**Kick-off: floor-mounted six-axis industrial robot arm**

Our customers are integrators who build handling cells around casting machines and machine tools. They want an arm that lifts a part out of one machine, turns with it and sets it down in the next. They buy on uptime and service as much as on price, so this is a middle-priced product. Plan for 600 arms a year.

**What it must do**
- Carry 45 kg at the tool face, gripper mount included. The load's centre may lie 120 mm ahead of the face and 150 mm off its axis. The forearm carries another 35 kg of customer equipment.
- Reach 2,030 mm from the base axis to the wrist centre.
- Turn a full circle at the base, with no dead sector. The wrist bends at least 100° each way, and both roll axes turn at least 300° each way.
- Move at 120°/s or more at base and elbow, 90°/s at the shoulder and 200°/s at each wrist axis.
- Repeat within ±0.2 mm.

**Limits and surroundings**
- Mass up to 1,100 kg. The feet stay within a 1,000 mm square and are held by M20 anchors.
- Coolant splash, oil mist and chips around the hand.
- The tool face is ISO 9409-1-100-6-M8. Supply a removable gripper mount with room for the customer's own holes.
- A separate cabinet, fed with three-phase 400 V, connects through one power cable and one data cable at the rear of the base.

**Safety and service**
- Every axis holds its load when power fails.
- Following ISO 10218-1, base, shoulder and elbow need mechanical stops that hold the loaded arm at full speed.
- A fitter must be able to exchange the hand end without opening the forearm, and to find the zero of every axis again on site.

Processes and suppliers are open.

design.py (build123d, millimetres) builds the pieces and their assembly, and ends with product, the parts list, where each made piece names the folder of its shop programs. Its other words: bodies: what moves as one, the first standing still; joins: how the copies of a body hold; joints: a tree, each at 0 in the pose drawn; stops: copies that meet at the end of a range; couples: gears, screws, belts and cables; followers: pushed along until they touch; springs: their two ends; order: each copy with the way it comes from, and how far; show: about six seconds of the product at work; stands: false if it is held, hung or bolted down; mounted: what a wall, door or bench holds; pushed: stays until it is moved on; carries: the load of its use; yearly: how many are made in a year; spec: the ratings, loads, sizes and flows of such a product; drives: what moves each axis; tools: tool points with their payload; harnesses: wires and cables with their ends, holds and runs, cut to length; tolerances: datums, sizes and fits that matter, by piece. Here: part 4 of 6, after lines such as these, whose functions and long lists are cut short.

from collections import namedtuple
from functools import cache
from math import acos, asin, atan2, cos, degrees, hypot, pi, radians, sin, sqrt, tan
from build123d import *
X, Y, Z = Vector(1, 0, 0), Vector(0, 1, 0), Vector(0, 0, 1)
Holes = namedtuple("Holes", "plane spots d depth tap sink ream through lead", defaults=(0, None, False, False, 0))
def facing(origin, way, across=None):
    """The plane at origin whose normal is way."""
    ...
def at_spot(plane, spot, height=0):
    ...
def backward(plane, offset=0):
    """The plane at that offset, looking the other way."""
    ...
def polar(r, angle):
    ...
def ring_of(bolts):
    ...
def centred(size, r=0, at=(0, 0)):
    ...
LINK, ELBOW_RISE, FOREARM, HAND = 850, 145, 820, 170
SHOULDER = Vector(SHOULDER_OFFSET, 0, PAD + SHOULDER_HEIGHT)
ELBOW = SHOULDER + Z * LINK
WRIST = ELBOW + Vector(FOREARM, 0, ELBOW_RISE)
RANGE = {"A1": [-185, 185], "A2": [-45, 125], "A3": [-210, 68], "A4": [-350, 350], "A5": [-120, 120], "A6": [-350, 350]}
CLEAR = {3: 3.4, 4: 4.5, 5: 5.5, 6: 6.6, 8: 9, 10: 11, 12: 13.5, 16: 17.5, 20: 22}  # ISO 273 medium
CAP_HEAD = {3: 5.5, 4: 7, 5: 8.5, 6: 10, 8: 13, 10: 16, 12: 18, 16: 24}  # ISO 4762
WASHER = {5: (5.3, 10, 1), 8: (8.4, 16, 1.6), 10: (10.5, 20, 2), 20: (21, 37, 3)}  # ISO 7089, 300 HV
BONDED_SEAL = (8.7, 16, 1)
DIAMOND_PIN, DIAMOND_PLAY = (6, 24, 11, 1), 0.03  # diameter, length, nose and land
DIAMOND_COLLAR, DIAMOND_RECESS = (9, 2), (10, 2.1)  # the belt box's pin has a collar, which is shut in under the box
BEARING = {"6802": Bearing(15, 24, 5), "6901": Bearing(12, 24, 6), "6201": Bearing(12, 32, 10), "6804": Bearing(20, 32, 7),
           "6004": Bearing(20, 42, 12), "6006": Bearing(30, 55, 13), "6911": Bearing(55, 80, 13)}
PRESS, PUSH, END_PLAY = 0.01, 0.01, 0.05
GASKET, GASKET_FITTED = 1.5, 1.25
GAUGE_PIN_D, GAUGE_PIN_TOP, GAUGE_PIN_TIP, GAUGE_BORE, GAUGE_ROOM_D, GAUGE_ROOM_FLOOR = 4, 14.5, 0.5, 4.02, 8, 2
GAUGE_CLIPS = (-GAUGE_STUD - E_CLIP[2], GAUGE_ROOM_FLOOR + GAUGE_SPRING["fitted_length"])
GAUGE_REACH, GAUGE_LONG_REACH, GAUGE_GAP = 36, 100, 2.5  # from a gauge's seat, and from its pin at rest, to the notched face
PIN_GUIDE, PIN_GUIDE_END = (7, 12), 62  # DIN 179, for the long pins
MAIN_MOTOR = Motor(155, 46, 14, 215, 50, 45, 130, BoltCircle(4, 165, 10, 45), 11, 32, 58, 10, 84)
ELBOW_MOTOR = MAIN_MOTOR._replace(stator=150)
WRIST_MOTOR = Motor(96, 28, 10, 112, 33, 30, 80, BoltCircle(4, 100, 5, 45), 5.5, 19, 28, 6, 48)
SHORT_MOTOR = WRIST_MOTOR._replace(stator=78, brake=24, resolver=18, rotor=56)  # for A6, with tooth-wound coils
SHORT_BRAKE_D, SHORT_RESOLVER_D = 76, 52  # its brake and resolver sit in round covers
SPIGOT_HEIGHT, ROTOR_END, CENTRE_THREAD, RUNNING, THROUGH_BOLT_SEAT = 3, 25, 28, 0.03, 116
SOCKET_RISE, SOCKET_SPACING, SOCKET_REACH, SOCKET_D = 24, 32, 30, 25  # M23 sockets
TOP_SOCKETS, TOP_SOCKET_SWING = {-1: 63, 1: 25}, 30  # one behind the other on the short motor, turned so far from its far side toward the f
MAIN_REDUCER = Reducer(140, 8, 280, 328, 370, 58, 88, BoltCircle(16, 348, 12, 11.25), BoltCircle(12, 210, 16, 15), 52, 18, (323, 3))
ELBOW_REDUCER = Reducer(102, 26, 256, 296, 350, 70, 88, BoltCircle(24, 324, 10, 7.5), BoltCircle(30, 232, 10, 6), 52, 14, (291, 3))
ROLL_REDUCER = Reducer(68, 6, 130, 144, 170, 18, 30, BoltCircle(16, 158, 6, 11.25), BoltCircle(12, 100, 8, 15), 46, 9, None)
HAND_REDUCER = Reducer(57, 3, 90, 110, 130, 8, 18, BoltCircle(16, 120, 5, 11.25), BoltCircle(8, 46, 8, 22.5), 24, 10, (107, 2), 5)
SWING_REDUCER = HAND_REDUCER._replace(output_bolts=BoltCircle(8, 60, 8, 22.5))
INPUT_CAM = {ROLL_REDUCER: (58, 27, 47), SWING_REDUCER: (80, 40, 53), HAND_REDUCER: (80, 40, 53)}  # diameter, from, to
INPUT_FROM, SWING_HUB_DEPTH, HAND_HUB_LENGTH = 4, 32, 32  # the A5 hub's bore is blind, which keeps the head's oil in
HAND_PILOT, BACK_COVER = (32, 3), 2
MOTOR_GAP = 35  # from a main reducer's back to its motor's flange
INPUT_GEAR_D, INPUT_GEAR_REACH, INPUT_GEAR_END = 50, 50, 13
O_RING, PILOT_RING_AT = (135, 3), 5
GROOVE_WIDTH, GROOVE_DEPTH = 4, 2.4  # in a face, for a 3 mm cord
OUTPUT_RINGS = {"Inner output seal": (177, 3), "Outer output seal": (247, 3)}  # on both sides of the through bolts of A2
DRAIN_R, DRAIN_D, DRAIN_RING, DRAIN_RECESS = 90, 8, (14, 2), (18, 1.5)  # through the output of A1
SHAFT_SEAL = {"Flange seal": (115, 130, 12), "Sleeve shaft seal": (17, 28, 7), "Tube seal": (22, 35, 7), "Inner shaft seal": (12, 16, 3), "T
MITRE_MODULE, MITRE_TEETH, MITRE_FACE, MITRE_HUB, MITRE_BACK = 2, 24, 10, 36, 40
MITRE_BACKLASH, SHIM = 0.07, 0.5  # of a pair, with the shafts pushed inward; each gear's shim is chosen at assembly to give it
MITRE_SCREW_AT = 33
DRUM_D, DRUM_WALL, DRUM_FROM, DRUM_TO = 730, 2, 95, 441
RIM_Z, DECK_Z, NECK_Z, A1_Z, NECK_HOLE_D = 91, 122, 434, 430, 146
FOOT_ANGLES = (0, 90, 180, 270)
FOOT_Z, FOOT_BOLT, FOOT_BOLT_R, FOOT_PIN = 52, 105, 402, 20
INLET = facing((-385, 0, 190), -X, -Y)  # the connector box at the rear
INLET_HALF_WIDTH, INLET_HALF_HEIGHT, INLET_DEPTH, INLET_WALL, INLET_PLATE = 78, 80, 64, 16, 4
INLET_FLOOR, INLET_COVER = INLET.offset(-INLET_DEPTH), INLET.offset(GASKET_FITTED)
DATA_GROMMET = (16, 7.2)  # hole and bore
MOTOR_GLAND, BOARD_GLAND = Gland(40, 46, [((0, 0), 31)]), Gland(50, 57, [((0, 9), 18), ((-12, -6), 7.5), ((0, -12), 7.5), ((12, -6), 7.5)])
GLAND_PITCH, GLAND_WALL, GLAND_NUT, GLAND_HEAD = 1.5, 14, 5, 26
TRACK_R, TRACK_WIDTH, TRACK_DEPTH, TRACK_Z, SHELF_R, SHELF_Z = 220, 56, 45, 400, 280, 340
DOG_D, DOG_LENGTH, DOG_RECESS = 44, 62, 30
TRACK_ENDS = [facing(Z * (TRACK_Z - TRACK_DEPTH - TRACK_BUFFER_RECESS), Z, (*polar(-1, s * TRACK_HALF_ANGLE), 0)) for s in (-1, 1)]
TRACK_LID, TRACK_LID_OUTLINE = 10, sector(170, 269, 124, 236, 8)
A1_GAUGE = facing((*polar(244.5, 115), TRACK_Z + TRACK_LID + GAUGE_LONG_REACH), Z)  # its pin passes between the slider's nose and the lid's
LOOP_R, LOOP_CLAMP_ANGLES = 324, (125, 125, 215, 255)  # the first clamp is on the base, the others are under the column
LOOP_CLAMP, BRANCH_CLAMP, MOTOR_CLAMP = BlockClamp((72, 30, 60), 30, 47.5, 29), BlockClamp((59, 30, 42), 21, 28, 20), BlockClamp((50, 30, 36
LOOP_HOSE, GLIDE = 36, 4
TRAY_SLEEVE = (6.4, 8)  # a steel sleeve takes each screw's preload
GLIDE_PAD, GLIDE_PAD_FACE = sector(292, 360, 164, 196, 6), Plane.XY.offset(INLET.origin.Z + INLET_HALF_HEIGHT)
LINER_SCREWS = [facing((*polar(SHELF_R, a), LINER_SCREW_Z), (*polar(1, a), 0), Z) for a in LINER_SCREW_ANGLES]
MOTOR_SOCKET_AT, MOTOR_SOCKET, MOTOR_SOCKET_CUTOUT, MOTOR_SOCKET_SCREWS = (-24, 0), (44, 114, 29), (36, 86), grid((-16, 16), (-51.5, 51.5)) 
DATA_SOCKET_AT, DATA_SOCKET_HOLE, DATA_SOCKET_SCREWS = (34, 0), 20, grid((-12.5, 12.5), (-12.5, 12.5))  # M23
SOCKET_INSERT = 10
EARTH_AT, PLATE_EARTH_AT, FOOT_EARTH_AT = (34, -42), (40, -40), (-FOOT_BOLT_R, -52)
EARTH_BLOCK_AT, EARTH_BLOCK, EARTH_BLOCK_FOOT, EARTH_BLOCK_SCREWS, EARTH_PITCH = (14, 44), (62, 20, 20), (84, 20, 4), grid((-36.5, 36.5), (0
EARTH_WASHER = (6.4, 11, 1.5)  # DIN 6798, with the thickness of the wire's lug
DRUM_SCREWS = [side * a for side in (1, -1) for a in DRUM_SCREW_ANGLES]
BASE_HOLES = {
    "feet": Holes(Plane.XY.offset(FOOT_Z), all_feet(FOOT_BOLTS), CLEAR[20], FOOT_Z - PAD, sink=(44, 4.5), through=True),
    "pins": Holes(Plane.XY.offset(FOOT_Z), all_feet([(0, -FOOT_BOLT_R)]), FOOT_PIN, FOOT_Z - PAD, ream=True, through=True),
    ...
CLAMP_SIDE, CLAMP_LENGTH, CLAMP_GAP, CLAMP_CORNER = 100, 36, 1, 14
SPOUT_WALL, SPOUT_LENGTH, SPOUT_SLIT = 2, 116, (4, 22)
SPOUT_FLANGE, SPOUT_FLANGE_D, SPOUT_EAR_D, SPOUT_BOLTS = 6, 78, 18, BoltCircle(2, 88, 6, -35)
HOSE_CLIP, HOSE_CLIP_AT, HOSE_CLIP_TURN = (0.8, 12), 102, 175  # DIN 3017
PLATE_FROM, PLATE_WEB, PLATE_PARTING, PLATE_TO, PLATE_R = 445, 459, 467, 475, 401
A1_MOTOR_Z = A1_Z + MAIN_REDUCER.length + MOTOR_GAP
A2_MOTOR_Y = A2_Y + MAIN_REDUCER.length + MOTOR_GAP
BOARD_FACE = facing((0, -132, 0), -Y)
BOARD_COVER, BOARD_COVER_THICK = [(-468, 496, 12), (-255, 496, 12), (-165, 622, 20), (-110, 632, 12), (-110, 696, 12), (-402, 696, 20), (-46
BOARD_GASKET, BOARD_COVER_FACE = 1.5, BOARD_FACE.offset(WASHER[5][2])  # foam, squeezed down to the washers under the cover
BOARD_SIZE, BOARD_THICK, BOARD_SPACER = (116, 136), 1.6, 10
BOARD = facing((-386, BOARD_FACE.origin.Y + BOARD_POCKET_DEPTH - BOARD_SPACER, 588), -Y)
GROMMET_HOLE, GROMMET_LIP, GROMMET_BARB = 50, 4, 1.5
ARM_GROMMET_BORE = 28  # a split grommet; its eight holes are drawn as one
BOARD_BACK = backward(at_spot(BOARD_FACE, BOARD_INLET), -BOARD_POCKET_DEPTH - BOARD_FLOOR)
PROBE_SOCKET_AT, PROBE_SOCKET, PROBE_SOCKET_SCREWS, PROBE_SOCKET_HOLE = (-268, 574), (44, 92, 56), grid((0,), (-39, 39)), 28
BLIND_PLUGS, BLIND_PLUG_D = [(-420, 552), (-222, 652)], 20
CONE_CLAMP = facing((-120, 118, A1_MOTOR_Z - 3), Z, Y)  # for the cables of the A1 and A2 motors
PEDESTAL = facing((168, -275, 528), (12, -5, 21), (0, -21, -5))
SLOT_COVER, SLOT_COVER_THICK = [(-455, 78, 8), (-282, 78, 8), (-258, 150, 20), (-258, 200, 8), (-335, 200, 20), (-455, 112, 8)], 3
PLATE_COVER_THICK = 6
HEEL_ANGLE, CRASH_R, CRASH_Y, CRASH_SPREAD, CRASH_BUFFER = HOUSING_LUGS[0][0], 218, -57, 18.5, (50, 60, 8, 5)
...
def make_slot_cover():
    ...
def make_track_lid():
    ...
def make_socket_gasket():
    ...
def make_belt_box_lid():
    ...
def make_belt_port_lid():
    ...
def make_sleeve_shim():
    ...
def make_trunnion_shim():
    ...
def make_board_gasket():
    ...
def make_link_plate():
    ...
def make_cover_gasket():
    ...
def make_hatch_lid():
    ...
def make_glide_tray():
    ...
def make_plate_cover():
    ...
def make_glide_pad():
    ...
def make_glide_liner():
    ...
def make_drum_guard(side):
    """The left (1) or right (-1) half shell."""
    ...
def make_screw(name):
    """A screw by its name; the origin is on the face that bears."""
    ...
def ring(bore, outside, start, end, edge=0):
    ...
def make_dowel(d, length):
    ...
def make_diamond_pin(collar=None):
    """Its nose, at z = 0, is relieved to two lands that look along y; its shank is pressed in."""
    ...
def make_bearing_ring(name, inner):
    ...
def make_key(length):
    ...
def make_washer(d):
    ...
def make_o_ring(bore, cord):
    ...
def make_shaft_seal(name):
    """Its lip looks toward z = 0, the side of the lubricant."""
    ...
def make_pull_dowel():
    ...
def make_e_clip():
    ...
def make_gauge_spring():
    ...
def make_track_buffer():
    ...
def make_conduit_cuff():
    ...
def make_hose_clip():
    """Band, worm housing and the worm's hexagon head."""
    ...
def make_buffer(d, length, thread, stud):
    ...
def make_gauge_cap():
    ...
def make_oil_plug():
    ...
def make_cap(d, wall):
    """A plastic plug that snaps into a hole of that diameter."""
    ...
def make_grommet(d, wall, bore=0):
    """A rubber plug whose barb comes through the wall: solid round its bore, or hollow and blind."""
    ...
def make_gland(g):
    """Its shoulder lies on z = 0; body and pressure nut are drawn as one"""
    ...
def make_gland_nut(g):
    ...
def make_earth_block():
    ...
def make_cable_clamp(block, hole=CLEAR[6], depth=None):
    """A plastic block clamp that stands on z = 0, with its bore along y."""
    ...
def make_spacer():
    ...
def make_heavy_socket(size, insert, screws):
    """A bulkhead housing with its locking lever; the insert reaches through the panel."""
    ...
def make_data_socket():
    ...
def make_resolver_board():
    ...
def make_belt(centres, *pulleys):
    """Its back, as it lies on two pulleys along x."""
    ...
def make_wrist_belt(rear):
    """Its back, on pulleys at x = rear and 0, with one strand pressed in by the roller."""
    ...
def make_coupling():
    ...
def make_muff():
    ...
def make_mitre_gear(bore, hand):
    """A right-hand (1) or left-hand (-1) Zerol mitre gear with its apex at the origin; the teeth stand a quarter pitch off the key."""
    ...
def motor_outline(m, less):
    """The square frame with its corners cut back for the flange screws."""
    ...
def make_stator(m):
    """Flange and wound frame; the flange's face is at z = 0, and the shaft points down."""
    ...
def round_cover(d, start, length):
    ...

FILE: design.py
def make_brake(m):
    with BuildPart() as brake:
        if m is SHORT_MOTOR:
            round_cover(SHORT_BRAKE_D, m.stator, m.brake)
        else:
            slab(motor_outline(m, 3), m.stator, m.stator + m.brake, edge=2)
        disc(m.shaft + 1.5, m.stator, m.stator + m.brake, mode=Mode.SUBTRACT)
    return brake.part


def socket_mouth(m, side):
    """The mouth of a motor's power or signal socket: straight on the elbow motor, angled on the others."""
    if m is SHORT_MOTOR:
        return facing((m.side / 2 + SOCKET_RISE, 0, TOP_SOCKETS[side]), (0, *polar(1, -TOP_SOCKET_SWING))).offset(SOCKET_REACH)
    knee = Vector(m.side / 2 + SOCKET_RISE, side * SOCKET_SPACING / 2, m.stator + m.brake + SOCKET_D / 2 + 2)
    return facing(knee, X) if m is ELBOW_MOTOR else facing(knee - Z * SOCKET_REACH, -Z)


def motor_sockets(m):
    for side in (-1, 1):
        mouth = socket_mouth(m, side)
        knee = mouth.offset(-SOCKET_REACH).origin
        slab(centred((SOCKET_D + 1, SOCKET_D + 1), 6, (knee.Y, knee.Z)), m.side / 3, knee.X + SOCKET_D / 2 + 3, Plane.YZ, edge=2)
        disc(SOCKET_D - 2, -SOCKET_REACH, 0, mouth)


def make_resolver(m):
    """The end cap over the resolver; on the long motors it carries the power and signal sockets."""
    start = m.stator + m.brake
    with BuildPart() as resolver:
        if m is SHORT_MOTOR:
            round_cover(SHORT_RESOLVER_D, start, m.resolver)
        else:
            slab(motor_outline(m, 5), start, start + m.resolver, edge=3)
            turned([(0, 0), (m.side / 6, 0), (m.side / 6, 6, 3), (0, 6)], Plane.XY.offset(start + m.resolver))
            motor_sockets(m)
        disc(m.shaft + 1.5, start, start + m.resolver / 2, mode=Mode.SUBTRACT)
    return resolver.part


def make_rotor(m):
    journal, end = m.shaft / 2 + 0.5, m.stator + m.brake + m.resolver / 2 - 2
    with BuildPart() as rotor:
        turned(stepped([(0, -m.shaft_length), (m.shaft / 2, -m.shaft_length), (m.shaft / 2, 0), (journal, 0), (journal, ROTOR_END), (m.rotor / 2, ROTOR_END),
                        (m.rotor / 2, m.stator - ROTOR_END), (journal, m.stator - ROTOR_END), (journal, end), (0, end)]))
        slab(key_outline(-m.shaft_length / 2 - 1.5, m.shaft_length - 8, m.key), 0, key_top(m.shaft, m.key), Plane.YZ)
        if m.shaft == MAIN_MOTOR.shaft:
            disc(12, -m.shaft_length, CENTRE_THREAD - m.shaft_length, mode=Mode.SUBTRACT)
    return rotor.part


def races(unit):
    """Where the output bearings begin: an angular-contact pair in a cycloidal unit, one crossed-roller ring in a strain-wave unit."""
    first = unit.nose + unit.race
    return [first, unit.length - 2 * unit.race] if unit in (MAIN_REDUCER, ELBOW_REDUCER, ROLL_REDUCER) else [first]


def output_thread(unit):
    return 2 * unit.output_bolts.thread


def make_reducer_case(unit, tapped=False):
    """The output's face is at z = 0, and the input comes from above."""
    r, body, bolts = unit.output / 2 + 1, unit.body / 2, unit.case_bolts
    with BuildPart() as case:
        turned(stepped([(unit.bore / 2 + 0.5, unit.length - BACK_COVER), (r, unit.length - BACK_COVER), (r, unit.nose), (body, unit.nose),
                        (body, unit.flange_from), (unit.flange / 2, unit.flange_from), (unit.flange / 2, unit.flange_to),
                        (body, unit.flange_to), (body, unit.length), (unit.bore / 2 + 0.5, unit.length)]))
        for z in races(unit):
            disc(unit.output + unit.race, z, z + unit.race, mode=Mode.SUBTRACT)
        if unit.o_ring:
            cord = unit.o_ring[1]
            disc(unit.body + 1, -0.7 * cord, 0.7 * cord, Plane.XY.offset(unit.length - PILOT_RING_AT), Mode.SUBTRACT, unit.body - 1.5 * cord)
        if tapped:
            disc(2 * r, 0, unit.length, mode=Mode.SUBTRACT)
        drill(Holes(Plane.XY.offset(unit.flange_to), ring_of(bolts), bolts.thread if tapped else CLEAR[bolts.thread], unit.flange_to - unit.flange_from, through=True))
    return case.part


def make_output_bearing(unit):
    return ring(unit.output - 2 * unit.race, unit.output + unit.race, 0, unit.race)


def make_reducer_output(unit, tapped=True):
    bolts, end = unit.output_bolts, unit.length - BACK_COVER - 0.5
    with BuildPart() as output:
        turned(stepped([(0, 0), (unit.output / 2, 0), (unit.output / 2, end), (0, end)]))
        for z in races(unit):
            disc(unit.output + 1, z - RUNNING, z + unit.race + RUNNING, mode=Mode.SUBTRACT, bore=unit.output - 2 * unit.race - 2 * RUNNING)
        if unit not in INPUT_CAM:
            disc(unit.bore, unit.length - INPUT_GEAR_REACH - 5, unit.length, mode=Mode.SUBTRACT)
        else:
            d, cam_from, cam_to = INPUT_CAM[unit]
            disc(unit.bore + 2 * RUNNING, 0, unit.length, mode=Mode.SUBTRACT)
            disc(d + 1, cam_from - RUNNING, cam_to + RUNNING, mode=Mode.SUBTRACT)
        with BuildSketch(), Locations(*ring_of(bolts)):
            Circle((bolts.thread if tapped else CLEAR[bolts.thread]) / 2)
        extrude(amount=output_thread(unit) if tapped else unit.length, mode=Mode.SUBTRACT)
        if not tapped:
            with BuildSketch(Plane.XY.offset(THROUGH_BOLT_SEAT)), Locations(*ring_of(bolts)):
                Circle(CAP_HEAD[bolts.thread] / 2 + 1)
            extrude(amount=unit.length, mode=Mode.SUBTRACT)
        elif unit is MAIN_REDUCER:
            disc(DRAIN_D, 0, unit.length, facing(X * DRAIN_R, Z), Mode.SUBTRACT)
        elif unit is HAND_REDUCER:
            disc(HAND_PILOT[0], 0, HAND_PILOT[1], mode=Mode.SUBTRACT)
        elif unit is SWING_REDUCER:
            for spot in OUTPUT_PINS:
                disc(PULL_DOWEL[0] + PRESS, 0, OUTPUT_PIN_DEPTH + 1, facing((*spot, 0), Z), Mode.SUBTRACT)
    return output.part


def make_input_hub(unit, bore):
    """A wave generator, or the hollow eccentric shaft of the roll reducer."""
    end = unit.length + unit.hub
    start, floor = end - HAND_HUB_LENGTH if unit is HAND_REDUCER else INPUT_FROM, INPUT_FROM + SWING_HUB_DEPTH if unit is SWING_REDUCER else end
    with BuildPart() as hub:
        disc(unit.bore, start, end)
        disc(*INPUT_CAM[unit])
        disc(bore, start, floor, mode=Mode.SUBTRACT)
        keyway(bore, 4, start, floor)
    return hub.part


def make_input_gear():
    """A cycloidal reducer's input gear, in its motor's frame."""
    m, tip = MAIN_MOTOR, -MOTOR_GAP - INPUT_GEAR_REACH
    seat = -m.shaft_length - INPUT_GEAR_END
    with BuildPart() as gear:
        turned(stepped([(13, tip), (INPUT_GEAR_D / 2, tip), (INPUT_GEAR_D / 2, -6), (m.shaft / 2, -6), (m.shaft / 2, -m.shaft_length), (CLEAR[12] / 2, -m.shaft_length),
                        (CLEAR[12] / 2, seat), (13, seat)]))
        keyway(m.shaft, m.key, -m.shaft_length, 0)
    return gear.part


# ================================================================ where the copies stand
HOME, AT_SHOULDER, AT_ELBOW, AT_WRIST = Location(), Pos(SHOULDER), Pos(ELBOW), Pos(WRIST)
FLIP = Rot(180, 0, 0)


def up(height):
    return Pos(0, 0, height)


def on_holes(holes, rise=0, frames=(HOME,)):
    """A place at each hole: on the floor of its counterbore, or so far above its mouth."""
    height = rise - (holes.sink[1] if holes.sink else 0)
    return [frame * at_spot(holes.plane, spot, height).location for frame in frames for spot in holes.spots]


def over_key(hub, bore, key, height):
    """The place of a set screw whose tip bears on a key."""
    return hub * facing((key_top(bore, key) + SET_SCREW, 0, height), X).location


SET_SCREW = 6
BELT_BOX = AT_ELBOW * ARM_BACK.location
ROLL_AXIS = AT_ELBOW * facing(Z * ELBOW_RISE, X, Z).location  # its x, the side of the keys, is up
REDUCERS = {"A1": A1_PLANE.location, "A2": A2_PLANE.location, "A3": AT_ELBOW * A3_PLANE.location, "A4": ROLL_AXIS * up(A4_X) * FLIP,
            "A5": AT_WRIST * A5_PLANE.location * Rot(0, 0, 180), "A6": AT_WRIST * A6_PLANE.location}
MOTORS = {"A1": up(A1_MOTOR_Z) * Rot(0, 0, 90), "A2": A2_AXIS.offset(A2_MOTOR_Y).location * Rot(0, 0, 180),
          "A3": AT_ELBOW * facing(Y * A3_MOTOR_Y, Y, -X).location,
          **{axis: BELT_BOX * plane.location * Rot(0, 0, MOTOR_TURN[axis]) for axis, plane in WRIST_MOTOR_PLANES.items()}}
MAIN_AXES, WRIST_AXES = ("A1", "A2", "A3"), ("A4", "A5", "A6")
WRIST_ROTORS = [MOTORS[axis] * Rot(0, 0, 90 - MOTOR_TURN[axis]) for axis in WRIST_AXES]
MITRES = [CARTRIDGES["A5 cross shaft"], CARTRIDGES["A6 cross shaft"], TRUNNION, CARTRIDGES["A6 stub shaft"], HEAD_CARTRIDGE]
SLEEVES = [AT_WRIST * cartridge.plane.location for cartridge in MITRES]
SLEEVE_ENDS = [sleeve * up(cartridge.extra) for sleeve, cartridge in zip(SLEEVES, MITRES)]  # from which the heights at the flange count
PLAIN_SLEEVES = [k for k, cartridge in enumerate(MITRES) if cartridge is not TRUNNION]
A5_INPUT, A6_INPUT = AT_WRIST * facing((0, 0, 0), Y, -X).location, AT_WRIST * Plane.YZ.location
SHAFTS = {"A4 tube": [ROLL_AXIS * up(A4_TUBE_X)], "A5 tube": [ROLL_AXIS * up(A5_TUBE_X)], "A6 shaft": [ROLL_AXIS * up(A6_SHAFT_X)],
          "Long cross shaft": [SLEEVES[0] * up(MITRE_FRONT)], "Cross shaft": [sleeve * up(MITRE_FRONT) for sleeve in SLEEVES[1:3]],
          "A6 stub shaft": [SLEEVES[3] * up(STUB_FROM)], "A5 input shaft": [A5_INPUT * up(A5_STUB_Y)], "A6 input shaft": [SLEEVES[4] * up(MITRE_FRONT)]}
KEYS = {size: [place * Pos(key_floor(SHAFT[name]), 0, middle) for name, places in SHAFTS.items() for place in places for middle, length in SHAFT[name].keys if length == size]
        for size in (KEY_SHORT, KEY_LONG)}
TUBE_PULLEYS = [ROLL_AXIS * up(ARM_REAR - k * PULLEY_LENGTH) * FLIP for k in range(2)]
COUPLING, MUFF = TUBE_PULLEYS[1] * up(PULLEY_LENGTH), SLEEVES[3] * up(MITRE_FRONT) * FLIP
MOTOR_PULLEYS = [rotor * up((k + 1) * PULLEY_LENGTH + 1 - MOTOR_BACK[axis]) * FLIP for k, (axis, rotor) in enumerate(zip(WRIST_AXES[:2], WRIST_ROTORS))]
WRIST_PULLEYS = [SLEEVE_ENDS[0] * up(SLEEVE_END), SLEEVES[1] * up(SLEEVE_END), SLEEVES[2] * up(PULLEY_END) * FLIP, A5_INPUT * up(PULLEY_END + FAR) * FLIP]
PULLEYS = {"Wrist pulley": WRIST_PULLEYS, "A4 tube pulley": TUBE_PULLEYS[:1], "A5 tube pulley": TUBE_PULLEYS[1:], "A4 motor pulley": MOTOR_PULLEYS[:1],
           "Motor pulley": MOTOR_PULLEYS[1:]}
TUBE_GEAR = ROLL_AXIS * up(A5_GEAR_X) * FLIP
ROLLERS = [AT_WRIST * at_spot(floor, ROLLER_AT).location * Pos(ECCENTRIC_THROW, 0, 0) for floor in BELT_FLOORS]
BEARINGS = {"6006": [ROLL_AXIS * up(ARM_REAR)], "6804": [TUBE_PULLEYS[0] * up(PULLEY_LENGTH - BEARING["6804"].width)],
            "6802": [roller * up(z) for roller in ROLLERS for z in ROLLER_BEARINGS],
            "6004": [ROLL_AXIS * up(NECK_END - BEARING["6004"].width)],
            "6901": [AT_WRIST * A5_BEARING.location], "6911": [SLEEVES[2] * up(TRUNNION_Y)],
            "6201": [place for sleeve, end in zip(SLEEVES, SLEEVE_ENDS) for place in (sleeve * up(MITRE_BACK), end * up(SLEEVE_END - BEARING["6201"].width))]}
NECK = AT_ELBOW * A4_AXIS.offset(NECK_FROM).location
NOSE_RING, TOOL_FLANGE, ADAPTER_PLATE, ADAPTER_BLOCK = (A6_INPUT * up(x) for x in (HEAD_END, A6_X, HAND, HAND + ADAPTER_THICK))
GASKETS = [AT_WRIST * face.location for face in COVER_FACES]
COVERS = [gasket * up(GASKET_FITTED) for gasket in GASKETS]
SPOUT = AT_ELBOW * ARM_CLAMP.location
SPOUT_TUBE = SPOUT * up(SPOUT_FLANGE)
CUFFS = [PEDESTAL.location, SPOUT_TUBE * up(SPOUT_LENGTH - CLAMP_LENGTH)]
CLAMP_HALVES = [CUFFS[0] * Rot(0, 0, turn) for turn in (0, 180)]
LOOP_CLAMPS = [Rot(0, 0, a) * (Pos(LOOP_R, 0, PLATE_WEB) * FLIP if k else Pos(LOOP_R, 0, DECK_Z)) for k, a in enumerate(LOOP_CLAMP_ANGLES)] + [CONE_CLAMP.location]
SADDLE_PLACE = AT_SHOULDER * SADDLE_SEAT.location
STOP_STRIP, STOP_DOG = AT_SHOULDER * STRIP_FACE.location, COLUMN_HOLES["dog"].plane.location
STRIP_BUFFER, ELBOW_BUFFERS = STOP_STRIP * STRIP_END.plane.location, [AT_SHOULDER * plane.location for plane in ELBOW_STOPS]
CRASH_BUFFERS = [AT_SHOULDER * plane.location for plane in HEEL_STOPS]
MOTOR_SOCKET_PLACE, DATA_SOCKET_PLACE = (at_spot(INLET_COVER, spot, INLET_PLATE).location for spot in (MOTOR_SOCKET_AT, DATA_SOCKET_AT))
GLANDS = {"Motor gland": backward(at_spot(INLET_FLOOR, MOTOR_SOCKET_AT), -INLET_WALL).location, "Board gland": BOARD_BACK.location}
GLAND_NUTS = {name: place * up(-GLAND_WALL - GLAND_NUT) for name, place in GLANDS.items()}
DATA_GROMMET_PLACE, EARTH_BLOCK_PLACE = (at_spot(INLET_FLOOR, spot).location for spot in (DATA_SOCKET_AT, EARTH_BLOCK_AT))
EARTH_SCREWS = [*on_holes(BASE_HOLES["earth"]), backward(at_spot(INLET_COVER, PLATE_EARTH_AT)).location, *on_holes(BASE_HOLES["foot earth"])]
PROBE_SOCKET_PLACE = at_spot(BOARD_COVER_FACE, PROBE_SOCKET_AT, BOARD_COVER_THICK).location
ARM_GROMMET, HAND_HOLE_CAP = AT_ELBOW * ARM_OUTLET.location, AT_ELBOW * facing((HAND_HOLE[0], ARM_FLANK, HAND_HOLE[1]), Y).location
GAUGES = dict(zip(RANGE, (A1_GAUGE.location, A2_GAUGE.location, AT_ELBOW * A3_GAUGE.location, AT_ELBOW * A4_GAUGE.location, AT_WRIST * A5_GAUGE.location,
                          AT_WRIST * A6_GAUGE.location)))
LONG_PINNED, SHORT_PINNED = ("A1", "A3"), ("A2", *WRIST_AXES)
WRIST_BUFFERS = [AT_WRIST * plane.location for plane in WRIST_STOPS]
OIL_PLUGS = [*on_holes(COLUMN_HOLES["A1 oil"]), *on_holes(COLUMN_HOLES["A2 oil"]), *on_holes(ARM_HOLES["A3 oil"], 0, [AT_ELBOW]), *on_holes(WRIST_HOLES["oil"], 0, [AT_WRIST]),
             *on_holes(WRIST_HOLES["drain"], 0, [AT_WRIST]), *on_holes(BASE_HOLES["drain plug"]), *on_holes(HEAD_HOLES["oil"], 0, [AT_WRIST])]
OUTPUT_DOWELS = on_holes(WRIST_HOLES["A5 pins"], -CHEEK - OUTPUT_PIN_DEPTH, [AT_WRIST])
BELT_BOX_PIN = BELT_BOX * facing((*BELT_BOX_PINS[1], DIAMOND_PIN[2] + DIAMOND_COLLAR[1] - DIAMOND_RECESS[1]), -Z, Vector(BELT_BOX_PINS[0]) - BELT_BOX_PINS[1]).location
MOTOR_WASHERS = [MOTORS[axis] * Pos(*spot, WRIST_MOTOR.flange) for axis in WRIST_AXES for spot in ring_of(WRIST_MOTOR.bolts)]


def flange_of(unit):
    return unit.flange_to - unit.flange_from


SCREWS = {
    "Foot bolt": ("ISO4017 M20x50", on_holes(BASE_HOLES["feet"], WASHER[20][2])),

    "Drum screw": ("ISO7380 M6x12", [p for a in DRUM_SCREWS for p in on_holes(BASE_HOLES[f"drum {a}"], DRUM_WALL)]),
    "Earth screw": ("ISO4762 M6x8", [place * up(EARTH_WASHER[2]) for place in EARTH_SCREWS]),
    "Earth block screw": ("ISO4762 M4x12", on_holes(BASE_HOLES["earth block"], EARTH_BLOCK_FOOT[2])),
    "Tray screw": ("ISO4762 M6x12", on_holes(BASE_HOLES["tray"], GLIDE)),
    "Glide screw": ("ISO10642 M6x12", on_holes(BASE_HOLES["glide pad"], GLIDE) + [plane.offset(GLIDE).location for plane in LINER_SCREWS[:2]]),
    "Track buffer screw": ("ISO10642 M6x60", [plane.offset(GLIDE).location for plane in LINER_SCREWS[2:]]),
    "Hatch screw": ("ISO7380 M6x12", on_holes(COLUMN_HOLES["hatch"], HATCH_LID_THICK)),
    "Shoe screw": ("ISO4762 M8x20", [p for k in range(2) for p in on_holes(LINK_HOLES[f"shoe {k}"], SHOE[2], [AT_SHOULDER])]),
    "Track lid screw": ("ISO7380 M8x25", on_holes(BASE_HOLES["track"], TRACK_LID)),
    "Socket plate screw": ("ISO7380 M6x16", on_holes(BASE_HOLES["inlet"], GASKET_FITTED + INLET_PLATE)),
    "Socket screw": ("ISO4762 M4x8", on_holes(SOCKET_PLATE_HOLES, 4, [INLET_COVER.location]) + on_holes(BOARD_COVER_HOLES, 4, [BOARD_COVER_FACE.location])),
    "Data socket screw": ("ISO4762 M3x6", on_holes(DATA_SOCKET_HOLES, 3, [INLET_COVER.location])),
    "Loop clamp screw": ("ISO4762 M6x65", [clamp * Pos(s * LOOP_CLAMP.screw, 0, LOOP_CLAMP.size[2]) for clamp in LOOP_CLAMPS[:2] for s in (-1, 1)]),
    "Branch clamp screw": ("ISO4762 M6x50", [clamp * Pos(s * BRANCH_CLAMP.screw, 0, BRANCH_CLAMP.size[2]) for clamp in LOOP_CLAMPS[2:4] for s in (-1, 1)]),
    "Cone clamp screw": ("ISO4762 M6x45", on_holes(COLUMN_HOLES["cone clamp"], MOTOR_CLAMP.size[2])),
    "A1 output screw": ("ISO4762 M16x60", on_holes(BASE_HOLES["reducer"])),
    "A1 case screw": ("ISO4762 M12x50", on_holes(COLUMN_HOLES["A1 case"], flange_of(MAIN_REDUCER))),
    "A2 output screw": ("ISO4762 M16x150", on_holes(LINK_HOLES["A2 output"], THROUGH_BOLT_SEAT, [AT_SHOULDER])),
    "A2 case screw": ("ISO4762 M12x90", on_holes(COLUMN_HOLES["A2 case"])),
    "A3 output screw": ("ISO4762 M10x110", on_holes(LINK_HOLES["A3 output"], WASHER[10][2], [AT_SHOULDER])),
    "A3 case screw": ("ISO4762 M10x35", on_holes(ARM_HOLES["A3 case"], flange_of(ELBOW_REDUCER), [AT_ELBOW])),
    "A4 output screw": ("ISO4762 M8x30", on_holes(NECK_HOLES["output"], BONDED_SEAL[2], [NECK])),
    "A4 case screw": ("ISO4762 M6x25", on_holes(ARM_HOLES["A4 case"], flange_of(ROLL_REDUCER), [AT_ELBOW])),
    "A5 output screw": ("ISO4762 M8x25", on_holes(WRIST_HOLES["A5 output"], WASHER[8][2], [AT_WRIST])),
    "A5 case screw": ("ISO4762 M5x20", on_holes(HEAD_HOLES["A5 case"], flange_of(HAND_REDUCER), [AT_WRIST])),
    "A6 output screw": ("ISO4762 M8x20", on_holes(FLANGE_HOLES["output"], 0, [TOOL_FLANGE])),
    "A6 case screw": ("ISO4762 M5x20", on_holes(HEAD_HOLES["A6 case"], flange_of(HAND_REDUCER), [AT_WRIST])),
    "Main motor screw": ("ISO4762 M10x30", [MOTORS[axis] * Pos(*spot, MAIN_MOTOR.flange) for axis in MAIN_AXES for spot in ring_of(MAIN_MOTOR.bolts)]),
    "Wrist motor screw": ("ISO4762 M5x20", [washer * up(WASHER[5][2]) for washer in MOTOR_WASHERS]),
    "Input gear screw": ("ISO4762 M12x35", [MOTORS[axis] * up(-MAIN_MOTOR.shaft_length - INPUT_GEAR_END) * FLIP for axis in MAIN_AXES]),
    "Dog screw": ("ISO4762 M16x70", [STOP_DOG * up(DOG_LENGTH - 16)]),
    "Stop strip screw": ("ISO4762 M10x50", on_holes(STRIP_HOLES, 0, [STOP_STRIP])),
    "Plate cover screw": ("ISO10642 M6x16", on_holes(COLUMN_HOLES["plate cover"], PLATE_COVER_THICK)),
    "Slot cover screw": ("ISO7380 M6x12", on_holes(COLUMN_HOLES["slot cover"], SLOT_COVER_THICK)),
    "Board screw": ("ISO4762 M3x6", on_holes(COLUMN_HOLES["board"], BOARD_SPACER + BOARD_THICK)),
    "Board cover screw": ("ISO7380 M5x12", on_holes(COLUMN_HOLES["board cover"], WASHER[5][2] + BOARD_COVER_THICK)),
    "Clamp screw": ("ISO4762 M6x40", on_holes(CLAMP_HOLES["fixing"], 0, CLAMP_HALVES)),
    "Clamp cross screw": ("ISO4762 M6x35", on_holes(CLAMP_HOLES["cross"], 0, CLAMP_HALVES)),
    "Saddle screw": ("ISO7380 M8x25", on_holes(LINK_HOLES["saddles"], 0, [AT_SHOULDER])),
    "Bracket screw": ("ISO7380 M8x20", on_holes(BRACKET_HOLES["saddle"], 0, [AT_SHOULDER])),
    "Spout screw": ("ISO4762 M6x16", on_holes(SPOUT_HOLES, 0, [SPOUT])),
    "Belt box screw": ("ISO4762 M8x30", on_holes(BELT_BOX_HOLES["foot"], 0, [BELT_BOX])),
    "Belt lid screw": ("ISO7380 M4x10", [p for name in ("lid", "port 0", "port 1") for p in on_holes(BELT_BOX_HOLES[name], BELT_LID_THICK, [BELT_BOX])]),
    "Wrist screw": ("ISO4762 M8x65", on_holes(WRIST_HOLES["neck"], WASHER[8][2], [AT_WRIST])),
    "Sleeve screw": ("ISO4762 M4x12", on_holes(sleeve_holes()[0], 0, [*SLEEVE_ENDS[:2], SLEEVES[4]])),
    "Trunnion screw": ("ISO4762 M5x16", on_holes(TRUNNION_HOLES[0], 0, [SLEEVES[2]])),
    "Hub screw": ("ISO4762 M5x12", [SLEEVES[4] * up(A6_HUB_END + END_WASHER[2])]),
    "Sleeve cap screw": ("ISO4762 M4x16", on_holes(SLEEVE_CAP_HOLES, SLEEVE_END, [SLEEVES[3]])),
    "Roller screw": ("ISO7380 M5x25", on_holes(ECCENTRIC_HOLES[0], WASHER[5][2], ROLLERS)),
    "Cover screw": ("ISO4762 M5x20", on_holes(COVER_HOLES, 0, COVERS)),
    "Nose screw": ("ISO4762 M5x22", on_holes(NOSE_HOLES, 0, [NOSE_RING])),
    "Adapter screw": ("ISO4762 M8x20", on_holes(ADAPTER_HOLES["flange"], 0, [ADAPTER_PLATE])),
    "Gear set screw": (f"ISO4026 M5x{SET_SCREW}", [*(over_key(gear, SHAFT_D, 4, MITRE_SCREW_AT) for gear in SLEEVES), over_key(TUBE_GEAR, A5_TUBE[0], 4, MITRE_SCREW_AT)]),
    "Pulley set screw": (f"ISO4026 M5x{SET_SCREW}",
                         [over_key(place, PULLEY[name].bore, PULLEY[name].key, PULLEY_SCREW_AT) for name, places in PULLEYS.items() for place in places]),
    "Coupling set screw": (f"ISO4026 M5x{SET_SCREW}", [over_key(COUPLING, SHAFT_D, 4, COUPLING_SCREW_AT),
                                                       COUPLING * facing((0, WRIST_MOTOR.shaft / 2 + SET_SCREW, COUPLING_MOTOR_SCREW_AT), Y).location,
                                                       over_key(MUFF, SHAFT_D, 4, MUFF_SCREW_AT)]),
    "Block screw": ("ISO4762 M10x35", on_holes(BLOCK_HOLES["screw"], 0, [ADAPTER_BLOCK])),
}


def copies(piece, places):
    return [place * piece for place in places]


def screws(name):
    return copies(make_screw(SCREWS[name][0]), SCREWS[name][1])


def motors(piece, *axes):
    return [MOTORS[axis] * piece for axis in axes]


def pilot_seals(unit, *axes):
    return copies(make_o_ring(*unit.o_ring), [REDUCERS[axis] * up(unit.length - PILOT_RING_AT) for axis in axes])


def output_bearings(axis, unit):
    return copies(make_output_bearing(unit), [REDUCERS[axis] * up(z) for z in races(unit)])


if __name__ == "__main__":
    assembly = Compound(children=[
        make_base_frame(),  # Base frame-1
        *copies(make_floor_pad(), [Rot(0, 0, a) for a in FOOT_ANGLES]),  # Floor pad
        *copies(make_dowel(FOOT_PIN, 40), [Pos(s * FOOT_BOLT_R, 0, 2) for s in (-1, 1)]),  # Floor pin
        *copies(make_washer(20), on_holes(BASE_HOLES["feet"])),  # Foot washer
        *copies(ring(*EARTH_WASHER[:2], 0, EARTH_WASHER[2]), EARTH_SCREWS),  # Earth lock washer
        EARTH_BLOCK_PLACE * make_earth_block(),  # Earth block-1
        up(DECK_Z) * make_glide_tray(),  # Glide tray-1
        *copies(ring(*TRAY_SLEEVE, 0, GLIDE), on_holes(BASE_HOLES["tray"])),  # Tray sleeve
        make_glide_liner(),  # Glide liner-1
        GLIDE_PAD_FACE.location * make_glide_pad(),  # Glide pad-1
        make_drum_guard(1),  # Left drum guard-1
        make_drum_guard(-1),  # Right drum guard-1
        up(TRACK_Z - TRACK_DEPTH) * make_trailing_stop(),  # Trailing stop-1
        *copies(make_track_buffer(), [end.location for end in TRACK_ENDS]),  # Track buffer
        up(TRACK_Z) * make_track_lid(),  # Track lid-1
        Pos(DRAIN_R, 0, A1_Z - DRAIN_RECESS[1] / 2) * make_o_ring(*DRAIN_RING),  # Drain seal-1
        GLANDS["Motor gland"] * make_gland(MOTOR_GLAND),  # Motor gland-1
        GLAND_NUTS["Motor gland"] * make_gland_nut(MOTOR_GLAND),  # Motor gland nut-1
        DATA_GROMMET_PLACE * make_grommet(DATA_GROMMET[0], INLET_WALL, DATA_GROMMET[1]),  # Data grommet-1
        INLET.location * make_socket_gasket(),  # Socket gasket-1
        INLET_COVER.location * make_socket_plate(),  # Socket plate-1
        MOTOR_SOCKET_PLACE * make_heavy_socket(MOTOR_SOCKET, (34, 78), MOTOR_SOCKET_SCREWS),  # Motor socket-1
        DATA_SOCKET_PLACE * make_data_socket(),  # Data socket-1
        *copies(make_cable_clamp(LOOP_CLAMP), LOOP_CLAMPS[:2]),  # Loop clamp
        *copies(make_cable_clamp(BRANCH_CLAMP), LOOP_CLAMPS[2:4]),  # Branch clamp
        LOOP_CLAMPS[4] * make_cable_clamp(MOTOR_CLAMP),  # Cone clamp-1
        make_column(),  # Column-1
        STOP_DOG * make_stop_dog(),  # Stop dog-1
        up(PLATE_TO) * make_plate_cover(),  # Plate cover-1
        up(PLATE_TO) * make_slot_cover(),  # Slot cover-1
        BOARD.location * make_resolver_board(),  # Resolver board-1
        *copies(make_spacer(), on_holes(COLUMN_HOLES["board"])),  # Board spacer
        BOARD_FACE.location * make_board_gasket(),  # Board gasket-1
        *copies(make_washer(5), on_holes(COLUMN_HOLES["board cover"])),  # Gasket washer
        BOARD_COVER_FACE.location * make_board_cover(),  # Board cover-1
        PROBE_SOCKET_PLACE * make_heavy_socket(PROBE_SOCKET, (19, 19), PROBE_SOCKET_SCREWS),  # Probe socket-1
        *copies(make_cap(BLIND_PLUG_D, BOARD_COVER_THICK), [at_spot(BOARD_COVER_FACE, spot, BOARD_COVER_THICK).location for spot in BLIND_PLUGS]),  # Blind plug
        GLANDS["Board gland"] * make_gland(BOARD_GLAND),  # Board gland-1
        GLAND_NUTS["Board gland"] * make_gland_nut(BOARD_GLAND),  # Board gland nut-1
        HATCH_FACE.location * make_hatch_lid(),  # Hatch lid-1
        ARM_GROMMET * make_grommet(GROMMET_HOLE, ARM_WALL, ARM_GROMMET_BORE),  # Arm grommet-1
        *copies(make_clamp_half(), CLAMP_HALVES),  # Clamp half
        *copies(make_conduit_cuff(), CUFFS),  # Conduit cuff
        SPOUT * make_spout_flange(),  # Spout flange-1
        SPOUT_TUBE * Rot(0, 0, 45) * make_spout_tube(),  # Spout tube-1
        SPOUT_TUBE * up(HOSE_CLIP_AT) * Rot(0, 0, HOSE_CLIP_TURN) * make_hose_clip(),  # Hose clip-1
        *copies(make_oil_plug(), OIL_PLUGS),  # Oil plug
        AT_SHOULDER * make_link(),  # Link-1
        AT_SHOULDER * facing((0, LINK_OUTER - 3, WINDOW_Z), -Y).location * make_link_plate(),  # Link plate-1
        AT_SHOULDER * make_saddle_bracket(),  # Saddle bracket-1
        SADDLE_PLACE * make_cable_clamp(SADDLE, 8, SADDLE_INSERT),  # Conduit saddle-1
        STOP_STRIP * make_stop_strip(),  # Stop strip-1
        STRIP_BUFFER * make_buffer(BUFFER_D, BUFFER_LENGTH, 8, BUFFER_STUD),  # Buffer-1
        *copies(make_buffer(BUFFER_D, BUFFER_LENGTH, 8, BUFFER_STUD), ELBOW_BUFFERS),  # Elbow buffer
        *copies(make_buffer(*WRIST_BUFFER), WRIST_BUFFERS),  # Wrist buffer
        *copies(make_buffer(*CRASH_BUFFER), CRASH_BUFFERS),  # Crash buffer
        *copies(make_buffer_shoe(), [AT_SHOULDER * shoe.location for shoe in SHOES]),  # Buffer shoe
        *copies(make_zeroing_gauge(), GAUGES.values()),  # Zeroing gauge
        *copies(make_gauge_pin(GAUGE_REACH), [GAUGES[axis] for axis in SHORT_PINNED]),  # Gauge pin
        *copies(make_gauge_pin(GAUGE_LONG_REACH), [GAUGES[axis] for axis in LONG_PINNED]),  # Long gauge pin
        *copies(ring(GAUGE_BORE, PIN_GUIDE[0] + 2 * PRESS, 0, PIN_GUIDE[1], 0.4), [GAUGES[axis] * up(-PIN_GUIDE_END) for axis in LONG_PINNED]),  # Pin guide
        *copies(make_gauge_spring(), [gauge * up(GAUGE_ROOM_FLOOR) for gauge in GAUGES.values()]),  # Gauge spring
        *copies(make_e_clip(), [gauge * up(z) for gauge in GAUGES.values() for z in GAUGE_CLIPS]),  # Gauge clip
        *copies(make_gauge_cap(), GAUGES.values()),  # Gauge cap
        AT_ELBOW * make_forearm(),  # Forearm-1
        HAND_HOLE_CAP * make_grommet(HAND_HOLE_D, ARM_WALL),  # Hand hole cap-1
        BELT_BOX * make_belt_box(),  # Belt box-1
        BELT_BOX * BELT_WINDOW_FACE.location * make_belt_box_lid(),  # Belt box lid-1
        *copies(make_belt_port_lid(), [BELT_BOX * face.location for face in BELT_PORT_FACES]),  # Belt port lid
        on_holes(ARM_HOLES["dowel"], -10, [AT_ELBOW])[0] * make_dowel(6, 20),  # Small dowel-1
        BELT_BOX_PIN * make_diamond_pin(DIAMOND_COLLAR),  # Collared diamond pin-1
        OUTPUT_DOWELS[1] * make_diamond_pin(),  # Diamond pin-1
        *copies(make_dowel(*GUIDE_PIN), on_holes(NECK_HOLES["pins"], -GUIDE_PIN_DEPTH, [NECK])),  # Guide pin
        OUTPUT_DOWELS[0] * make_pull_dowel(),  # Pull dowel-1
        *copies(make_washer(10), on_holes(LINK_HOLES["A3 output"], 0, [AT_SHOULDER])),  # Elbow washer
        *copies(make_washer(8), on_holes(WRIST_HOLES["A5 output"], 0, [AT_WRIST])),  # Cheek washer
        *copies(make_washer(8), on_holes(WRIST_HOLES["neck"], 0, [AT_WRIST])),  # Wrist washer
        *copies(ring(*BONDED_SEAL[:2], 0, BONDED_SEAL[2]), on_holes(NECK_HOLES["output"], 0, [NECK])),  # Neck washer
        NECK * make_wrist_neck(),  # Wrist neck-1
        NECK * up(NECK_TO - NECK_FROM - GROOVE_DEPTH / 2) * make_o_ring(*O_RING),  # Neck seal-1
        AT_WRIST * make_wrist_body(),  # Wrist body-1
        *copies(make_cover_gasket(), GASKETS),  # Cover gasket
        *copies(make_belt_cover(), COVERS),  # Belt cover
        AT_WRIST * make_swinging_head(),  # Swinging head-1

        NOSE_RING * make_nose_ring(),  # Nose ring-1
        NOSE_RING * up(NOSE_LENGTH - SHAFT_SEAL["Flange seal"][2]) * make_shaft_seal("Flange seal"),  # Flange seal-1
        TOOL_FLANGE * make_tool_flange(),  # Tool flange-1
        ADAPTER_PLATE * make_adapter_plate(),  # Adapter plate-1
        ADAPTER_BLOCK * make_adapter_block(),  # Adapter block-1
        *copies(make_dowel(FLANGE_PIN, 16), [ADAPTER_PLATE * Pos(*FLANGE_PIN_AT, -8), ADAPTER_BLOCK * Pos(*BLOCK_PIN_AT, -8)]),  # Tool dowel
        *motors(make_stator(MAIN_MOTOR), "A1", "A2"),  # Main motor stator
        *motors(make_rotor(MAIN_MOTOR), "A1", "A2"),  # Main motor rotor
        *motors(make_brake(MAIN_MOTOR), "A1", "A2"),  # Main motor brake
        *motors(make_resolver(MAIN_MOTOR), "A1", "A2"),  # Main motor resolver
        *motors(make_stator(ELBOW_MOTOR), "A3"),  # Elbow motor stator
        *motors(make_rotor(ELBOW_MOTOR), "A3"),  # Elbow motor rotor
        *motors(make_brake(ELBOW_MOTOR), "A3"),  # Elbow motor brake
        *motors(make_resolver(ELBOW_MOTOR), "A3"),  # Elbow motor resolver
        MOTORS["A6"] * make_stator(SHORT_MOTOR),  # Short motor stator-1
        WRIST_ROTORS[2] * make_rotor(SHORT_MOTOR),  # Short motor rotor-1
        MOTORS["A6"] * make_brake(SHORT_MOTOR),  # Short motor brake-1
        MOTORS["A6"] * make_resolver(SHORT_MOTOR),  # Short motor resolver-1
        *motors(make_stator(WRIST_MOTOR), "A4", "A5"),  # Wrist motor stator
        *copies(make_rotor(WRIST_MOTOR), WRIST_ROTORS[:2]),  # Wrist motor rotor
        *motors(make_brake(WRIST_MOTOR), "A4", "A5"),  # Wrist motor brake
        *motors(make_resolver(WRIST_MOTOR), "A4", "A5"),  # Wrist motor resolver
        *copies(make_washer(5), MOTOR_WASHERS),  # Motor washer
        *copies(make_o_ring(*O_RING), [MOTORS[axis] * up(GROOVE_DEPTH / 2) for axis in MAIN_AXES]),  # Motor seal
        *pilot_seals(MAIN_REDUCER, "A1", "A2"),  # Main reducer seal
        *pilot_seals(ELBOW_REDUCER, "A3"),  # Elbow reducer seal
        *pilot_seals(HAND_REDUCER, "A5", "A6"),  # Hand reducer seal
        REDUCERS["A2"] * up(-GROOVE_DEPTH / 2) * make_o_ring(*OUTPUT_RINGS["Inner output seal"]),  # Inner output seal-1
        REDUCERS["A2"] * up(-GROOVE_DEPTH / 2) * make_o_ring(*OUTPUT_RINGS["Outer output seal"]),  # Outer output seal-1
        REDUCERS["A1"] * make_reducer_case(MAIN_REDUCER),  # A1 reducer case-1
        REDUCERS["A1"] * make_reducer_output(MAIN_REDUCER),  # A1 reducer output-1
        *output_bearings("A1", MAIN_REDUCER),  # A1 output bearing
        MOTORS["A1"] * make_input_gear(),  # A1 input gear-1
        REDUCERS["A2"] * make_reducer_case(MAIN_REDUCER, tapped=True),  # A2 reducer case-1
        REDUCERS["A2"] * make_reducer_output(MAIN_REDUCER, tapped=False),  # A2 reducer output-1
        *output_bearings("A2", MAIN_REDUCER),  # A2 output bearing
        MOTORS["A2"] * make_input_gear(),  # A2 input gear-1
        REDUCERS["A3"] * make_reducer_case(ELBOW_REDUCER),  # A3 reducer case-1
        REDUCERS["A3"] * make_reducer_output(ELBOW_REDUCER),  # A3 reducer output-1
        *output_bearings("A3", ELBOW_REDUCER),  # A3 output bearing
        MOTORS["A3"] * make_input_gear(),  # A3 input gear-1
        REDUCERS["A4"] * make_reducer_case(ROLL_REDUCER),  # A4 reducer case-1
        REDUCERS["A4"] * make_reducer_output(ROLL_REDUCER),  # A4 reducer output-1
        *output_bearings("A4", ROLL_REDUCER),  # A4 output bearing
        REDUCERS["A4"] * make_input_hub(ROLL_REDUCER, A4_TUBE[0]),  # A4 eccentric shaft-1
        REDUCERS["A5"] * make_reducer_case(SWING_REDUCER),  # A5 reducer case-1
        REDUCERS["A5"] * make_reducer_output(SWING_REDUCER),  # A5 reducer output-1
        *output_bearings("A5", SWING_REDUCER),  # A5 output bearing
        REDUCERS["A5"] * make_input_hub(SWING_REDUCER, SHAFT_D),  # A5 wave generator-1
        REDUCERS["A6"] * make_reducer_case(HAND_REDUCER),  # A6 reducer case-1
        REDUCERS["A6"] * make_reducer_output(HAND_REDUCER),  # A6 reducer output-1
        *output_bearings("A6", HAND_REDUCER),  # A6 output bearing
        SLEEVES[4] * up(A6_X) * FLIP * make_input_hub(HAND_REDUCER, SHAFT_D),  # A6 wave generator-1
        SLEEVES[4] * up(SLEEVE_END) * make_hub_spacer(),  # Hub spacer-1
        SLEEVES[4] * up(A6_HUB_END) * ring(*END_WASHER[:2], 0, END_WASHER[2]),  # Hub washer-1
        *copies(make_shaft("A4 tube"), SHAFTS["A4 tube"]),  # A4 tube
        *copies(make_shaft("A5 tube"), SHAFTS["A5 tube"]),  # A5 tube
        ROLL_AXIS * up(BUSH_X) * ring(SHAFT_D + BUSH_PLAY, BUSH[0], 0, BUSH[1], 0.3),  # Steady bush-1
        *copies(make_shaft("A6 shaft"), SHAFTS["A6 shaft"]),  # A6 shaft
        ROLL_AXIS * up(A5_TUBE_END) * FLIP * make_shaft_seal("Inner shaft seal"),  # Inner shaft seal-1
        ROLL_AXIS * up(TUBE_SEAL_X + SHAFT_SEAL["Tube seal"][2]) * FLIP * make_shaft_seal("Tube seal"),  # Tube seal-1
        ROLL_AXIS * up(NECK_END) * ring(*TUBE_SHIM, 0, SHIM),  # Tube shim-1
        *copies(make_shaft("A6 stub shaft"), SHAFTS["A6 stub shaft"]),  # A6 stub shaft
        *copies(make_shaft("Long cross shaft"), SHAFTS["Long cross shaft"]),  # Long cross shaft
        *copies(make_shaft("Cross shaft"), SHAFTS["Cross shaft"]),  # Cross shaft
        *copies(make_shaft("A5 input shaft"), SHAFTS["A5 input shaft"]),  # A5 input shaft
        *copies(make_shaft("A6 input shaft"), SHAFTS["A6 input shaft"]),  # A6 input shaft
        *copies(make_key(KEY_SHORT), KEYS[KEY_SHORT]),  # Short key
        *copies(make_key(KEY_LONG), KEYS[KEY_LONG]),  # Key
        TUBE_PULLEYS[0] * make_pulley("A4 tube pulley"),  # A4 tube pulley-1
        TUBE_PULLEYS[1] * make_pulley("A5 tube pulley"),  # A5 tube pulley-1
        MOTOR_PULLEYS[0] * make_pulley("A4 motor pulley"),  # A4 motor pulley-1
        MOTOR_PULLEYS[1] * make_pulley("Motor pulley"),  # Motor pulley-1
        *copies(make_pulley("Wrist pulley"), WRIST_PULLEYS),  # Wrist pulley
        COUPLING * make_coupling(),  # Coupling-1
        MUFF * make_muff(),  # Muff coupling-1
        TUBE_PULLEYS[0] * up(PULLEY_LENGTH / 2 + 0.5) * Rot(0, 0, 180) * make_belt(MOTOR_DROP["A4"], "A4 tube pulley", "A4 motor pulley"),  # A4 motor belt-1
        TUBE_PULLEYS[1] * up(PULLEY_LENGTH / 2 + 0.5) * Rot(0, 0, 180) * make_belt(MOTOR_DROP["A5"], "A5 tube pulley", "Motor pulley"),  # A5 motor belt-1
        AT_WRIST * BELT_FLOORS[0].offset(PULLEY_LENGTH / 2).location * make_wrist_belt(A5_CROSS_X),  # A5 wrist belt-1
        AT_WRIST * BELT_FLOORS[1].offset(PULLEY_LENGTH / 2).location * make_wrist_belt(A6_CROSS_X),  # A6 wrist belt-1
        *copies(make_tension_roller(), ROLLERS),  # Tension roller
        *copies(make_roller_eccentric(), ROLLERS),  # Roller eccentric
        *copies(make_washer(5), on_holes(ECCENTRIC_HOLES[0], 0, ROLLERS)),  # Roller washer
        TUBE_GEAR * make_mitre_gear(A5_TUBE[0], -1),  # Tube mitre gear-1
        *copies(make_mitre_gear(SHAFT_D, 1), SLEEVES[:3]),  # Mitre gear
        *copies(make_mitre_gear(SHAFT_D, -1), SLEEVES[3:]),  # Left-hand mitre gear
        SLEEVES[0] * make_bearing_sleeve(FAR),  # Long bearing sleeve-1
        *copies(make_bearing_sleeve(), [SLEEVES[k] for k in PLAIN_SLEEVES[1:]]),  # Bearing sleeve
        SLEEVES[2] * make_trunnion_sleeve(),  # Trunnion sleeve-1
        SLEEVES[2] * up(SLEEVE_SEAT) * make_trunnion_shim(),  # Trunnion shim-1
        AT_WRIST * TRUNNION_SEAL.plane.location * make_shaft_seal("Trunnion seal"),  # Trunnion seal-1
        *copies(make_shaft_seal("Sleeve shaft seal"), [sleeve * up(SLEEVE_SEAL_AT) for sleeve in SLEEVES]),  # Sleeve shaft seal
        *copies(make_o_ring(*SLEEVE_RING), [SLEEVE_ENDS[k] * up(sum(SLEEVE_GROOVE[1:]) / 2) for k in PLAIN_SLEEVES]),  # Sleeve seal
        *copies(make_sleeve_shim(), [SLEEVE_ENDS[k] * up(SLEEVE_SEAT) for k in PLAIN_SLEEVES]),  # Sleeve shim
        SLEEVES[3] * up(SLEEVE_END) * make_sleeve_cap(),  # Sleeve cap-1
        *copies(make_bearing_ring("6006", inner=True), BEARINGS["6006"]),  # Bearing 6006 inner ring
        *copies(make_bearing_ring("6006", inner=False), BEARINGS["6006"]),  # Bearing 6006 outer ring
        *copies(make_bearing_ring("6804", inner=True), BEARINGS["6804"]),  # Bearing 6804 inner ring
        *copies(make_bearing_ring("6804", inner=False), BEARINGS["6804"]),  # Bearing 6804 outer ring
        *copies(make_bearing_ring("6802", inner=True), BEARINGS["6802"]),  # Bearing 6802 inner ring
        *copies(make_bearing_ring("6802", inner=False), BEARINGS["6802"]),  # Bearing 6802 outer ring
        *copies(make_bearing_ring("6004", inner=True), BEARINGS["6004"]),  # Bearing 6004 inner ring
        *copies(make_bearing_ring("6004", inner=False), BEARINGS["6004"]),  # Bearing 6004 outer ring
        *copies(make_bearing_ring("6901", inner=True), BEARINGS["6901"]),  # Bearing 6901 inner ring
        *copies(make_bearing_ring("6901", inner=False), BEARINGS["6901"]),  # Bearing 6901 outer ring
        *copies(make_bearing_ring("6911", inner=True), BEARINGS["6911"]),  # Bearing 6911 inner ring
        *copies(make_bearing_ring("6911", inner=False), BEARINGS["6911"]),  # Bearing 6911 outer ring
        *copies(make_bearing_ring("6201", inner=True), BEARINGS["6201"]),  # Bearing 6201 inner ring
        *copies(make_bearing_ring("6201", inner=False), BEARINGS["6201"]),  # Bearing 6201 outer ring
        *screws("Foot bolt"),  # Foot bolt
        *screws("Drum screw"),  # Drum screw
        *screws("Track lid screw"),  # Track lid screw
        *screws("Socket plate screw"),  # Socket plate screw
        *screws("Socket screw"),  # Socket screw
        *screws("Data socket screw"),  # Data socket screw
        *screws("Earth screw"),  # Earth screw
        *screws("Loop clamp screw"),  # Loop clamp screw
        *screws("Branch clamp screw"),  # Branch clamp screw
        *screws("Cone clamp screw"),  # Cone clamp screw
        *screws("Earth block screw"),  # Earth block screw
        *screws("Tray screw"),  # Tray screw
        *screws("Glide screw"),  # Glide screw
        *screws("Track buffer screw"),  # Track buffer screw
        *screws("Hatch screw"),  # Hatch screw
        *screws("Shoe screw"),  # Shoe screw
        *screws("A1 output screw"),  # A1 output screw
        *screws("A1 case screw"),  # A1 case screw
        *screws("A2 output screw"),  # A2 output screw
        *screws("A2 case screw"),  # A2 case screw
        *screws("A3 output screw"),  # A3 output screw
        *screws("A3 case screw"),  # A3 case screw
        *screws("A4 output screw"),  # A4 output screw
        *screws("A4 case screw"),  # A4 case screw
        *screws("A5 output screw"),  # A5 output screw
        *screws("A5 case screw"),  # A5 case screw
        *screws("A6 output screw"),  # A6 output screw
        *screws("A6 case screw"),  # A6 case screw
        *screws("Main motor screw"),  # Main motor screw
        *screws("Wrist motor screw"),  # Wrist motor screw
        *screws("Input gear screw"),  # Input gear screw
        *screws("Dog screw"),  # Dog screw
        *screws("Stop strip screw"),  # Stop strip screw
        *screws("Plate cover screw"),  # Plate cover screw
        *screws("Slot cover screw"),  # Slot cover screw
        *screws("Board screw"),  # Board screw
        *screws("Board cover screw"),  # Board cover screw
        *screws("Clamp screw"),  # Clamp screw
        *screws("Clamp cross screw"),  # Clamp cross screw
        *screws("Saddle screw"),  # Saddle screw
        *screws("Bracket screw"),  # Bracket screw
        *screws("Spout screw"),  # Spout screw
        *screws("Belt box screw"),  # Belt box screw
        *screws("Belt lid screw"),  # Belt lid screw
        *screws("Wrist screw"),  # Wrist screw
        *screws("Sleeve screw"),  # Sleeve screw
        *screws("Trunnion screw"),  # Trunnion screw
        *screws("Hub screw"),  # Hub screw
        *screws("Sleeve cap screw"),  # Sleeve cap screw
        *screws("Roller screw"),  # Roller screw
        *screws("Cover screw"),  # Cover screw
        *screws("Nose screw"),  # Nose screw
        *screws("Adapter screw"),  # Adapter screw
        *screws("Gear set screw"),  # Gear set screw
        *screws("Pulley set screw"),  # Pulley set screw
        *screws("Coupling set screw"),  # Coupling set screw
        *screws("Block screw"),  # Block screw
    ])


# ================================================================ wiring
# The cabinet, which is left out, holds the six servo stages, the brake outputs and the two-channel stop circuit that cuts both.
#   400 V from the servo stages, through the motor socket: A1 and A2 11 A, A3 7 A, A4 to A6 2.5 A; one screened cable to each motor.
#   24 V from the brake outputs, in the same cables: A1 to A3 1.2 A, A4 to A6 0.5 A.
#   Earth from the motor socket's frame contact, which makes first and breaks last, to the earth block; from there to the base, to the socket plate,
#   and to each motor, and through the motors' flanges to column and forearm. Link and wrist hold no terminals.
#   24 V 0.3 A and RS-422 through the data socket to J7 of the resolver board, which makes 12 V and 3.3 V.
#   J1 to J6 excite and read the resolvers and thermistors of A1 to A6; J8 serves the zeroing probe.
#   Each signal has a twisted pair. Every screen is earthed all round at both ends: in its M23 plug's EMC shell, and in the motor gland or the board gland.
DATA_NETS, PROBE_NETS = ("+24V", "GND", "TX+", "RX+", "RX-", "TX-"), ("+12V", "GND", "PROBE1", "PROBE2")
CORE_COLOURS = ("white", "brown", "green", "yellow", "grey", "pink", "blue", "red")  # DIN 47100, pair by pair
DATA_COLOURS = ("white", "brown", "green", "grey", "pink", "yellow")  # which pairs TX+ with TX-, and RX+ with RX-
RESOLVER_CABLE, DATA_CABLE = ("4x2x0.14 screened robot cable, twisted pairs each screened", 7.2), ("3x2x0.25 screened robot cable, twisted pairs", 7)
RESOLVER_PINS = (10, 7, 1, 2, 11, 12, 8, 9)
MOTOR_OF = {"A1": ("Main motor", 1), "A2": ("Main motor", 2), "A3": ("Elbow motor", 1), "A4": ("Wrist motor", 1), "A5": ("Wrist motor", 2), "A6": ("Short motor", 1)}
# Motor, section of its cable, and the amps of a phase and of the brake.
MOTOR_FEED = {"Main motor": (MAIN_MOTOR, 2.5, 11, 1.2), "Elbow motor": (ELBOW_MOTOR, 1, 7, 1.2), "Wrist motor": (WRIST_MOTOR, 1, 2.5, 0.5),
              "Short motor": (SHORT_MOTOR, 1, 2.5, 0.5)}


def resolver_nets(axis):
    return ("EXC+", "EXC-", f"{axis}_SIN+", f"{axis}_SIN-", f"{axis}_COS+", f"{axis}_COS-", f"{axis}_TEMP", "GND")


def listed(vector):
    return [round(v, 4) for v in vector]


def motor_plug(axis, side, by):
    name, k = MOTOR_OF[axis]
    m = MOTOR_FEED[name][0]
    mouth, part = Plane(MOTORS[axis] * socket_mouth(m, side).location), "stator" if m is SHORT_MOTOR else "resolver"
    return {"on": f"{name} {part}-{k}", "by": by, "at": listed(mouth.origin), "out": listed(mouth.z_dir), "row": listed(mouth.x_dir), "keyed": "axis label and cut length"}


def panel_socket(panel, socket, place, by, **more):
    back = backward(Plane(place), -SOCKET_INSERT)
    return {"on": panel, "drawn": socket, "by": by, "at": listed(back.origin), "out": listed(back.z_dir), "row": listed(Z), **more}


def clamped(copy, place, height, along=Y):
    plane = Plane(place)
    return {"by": copy, "at": listed(plane.offset(height).origin), "along": listed(plane.from_local_coords(along) - plane.origin)}
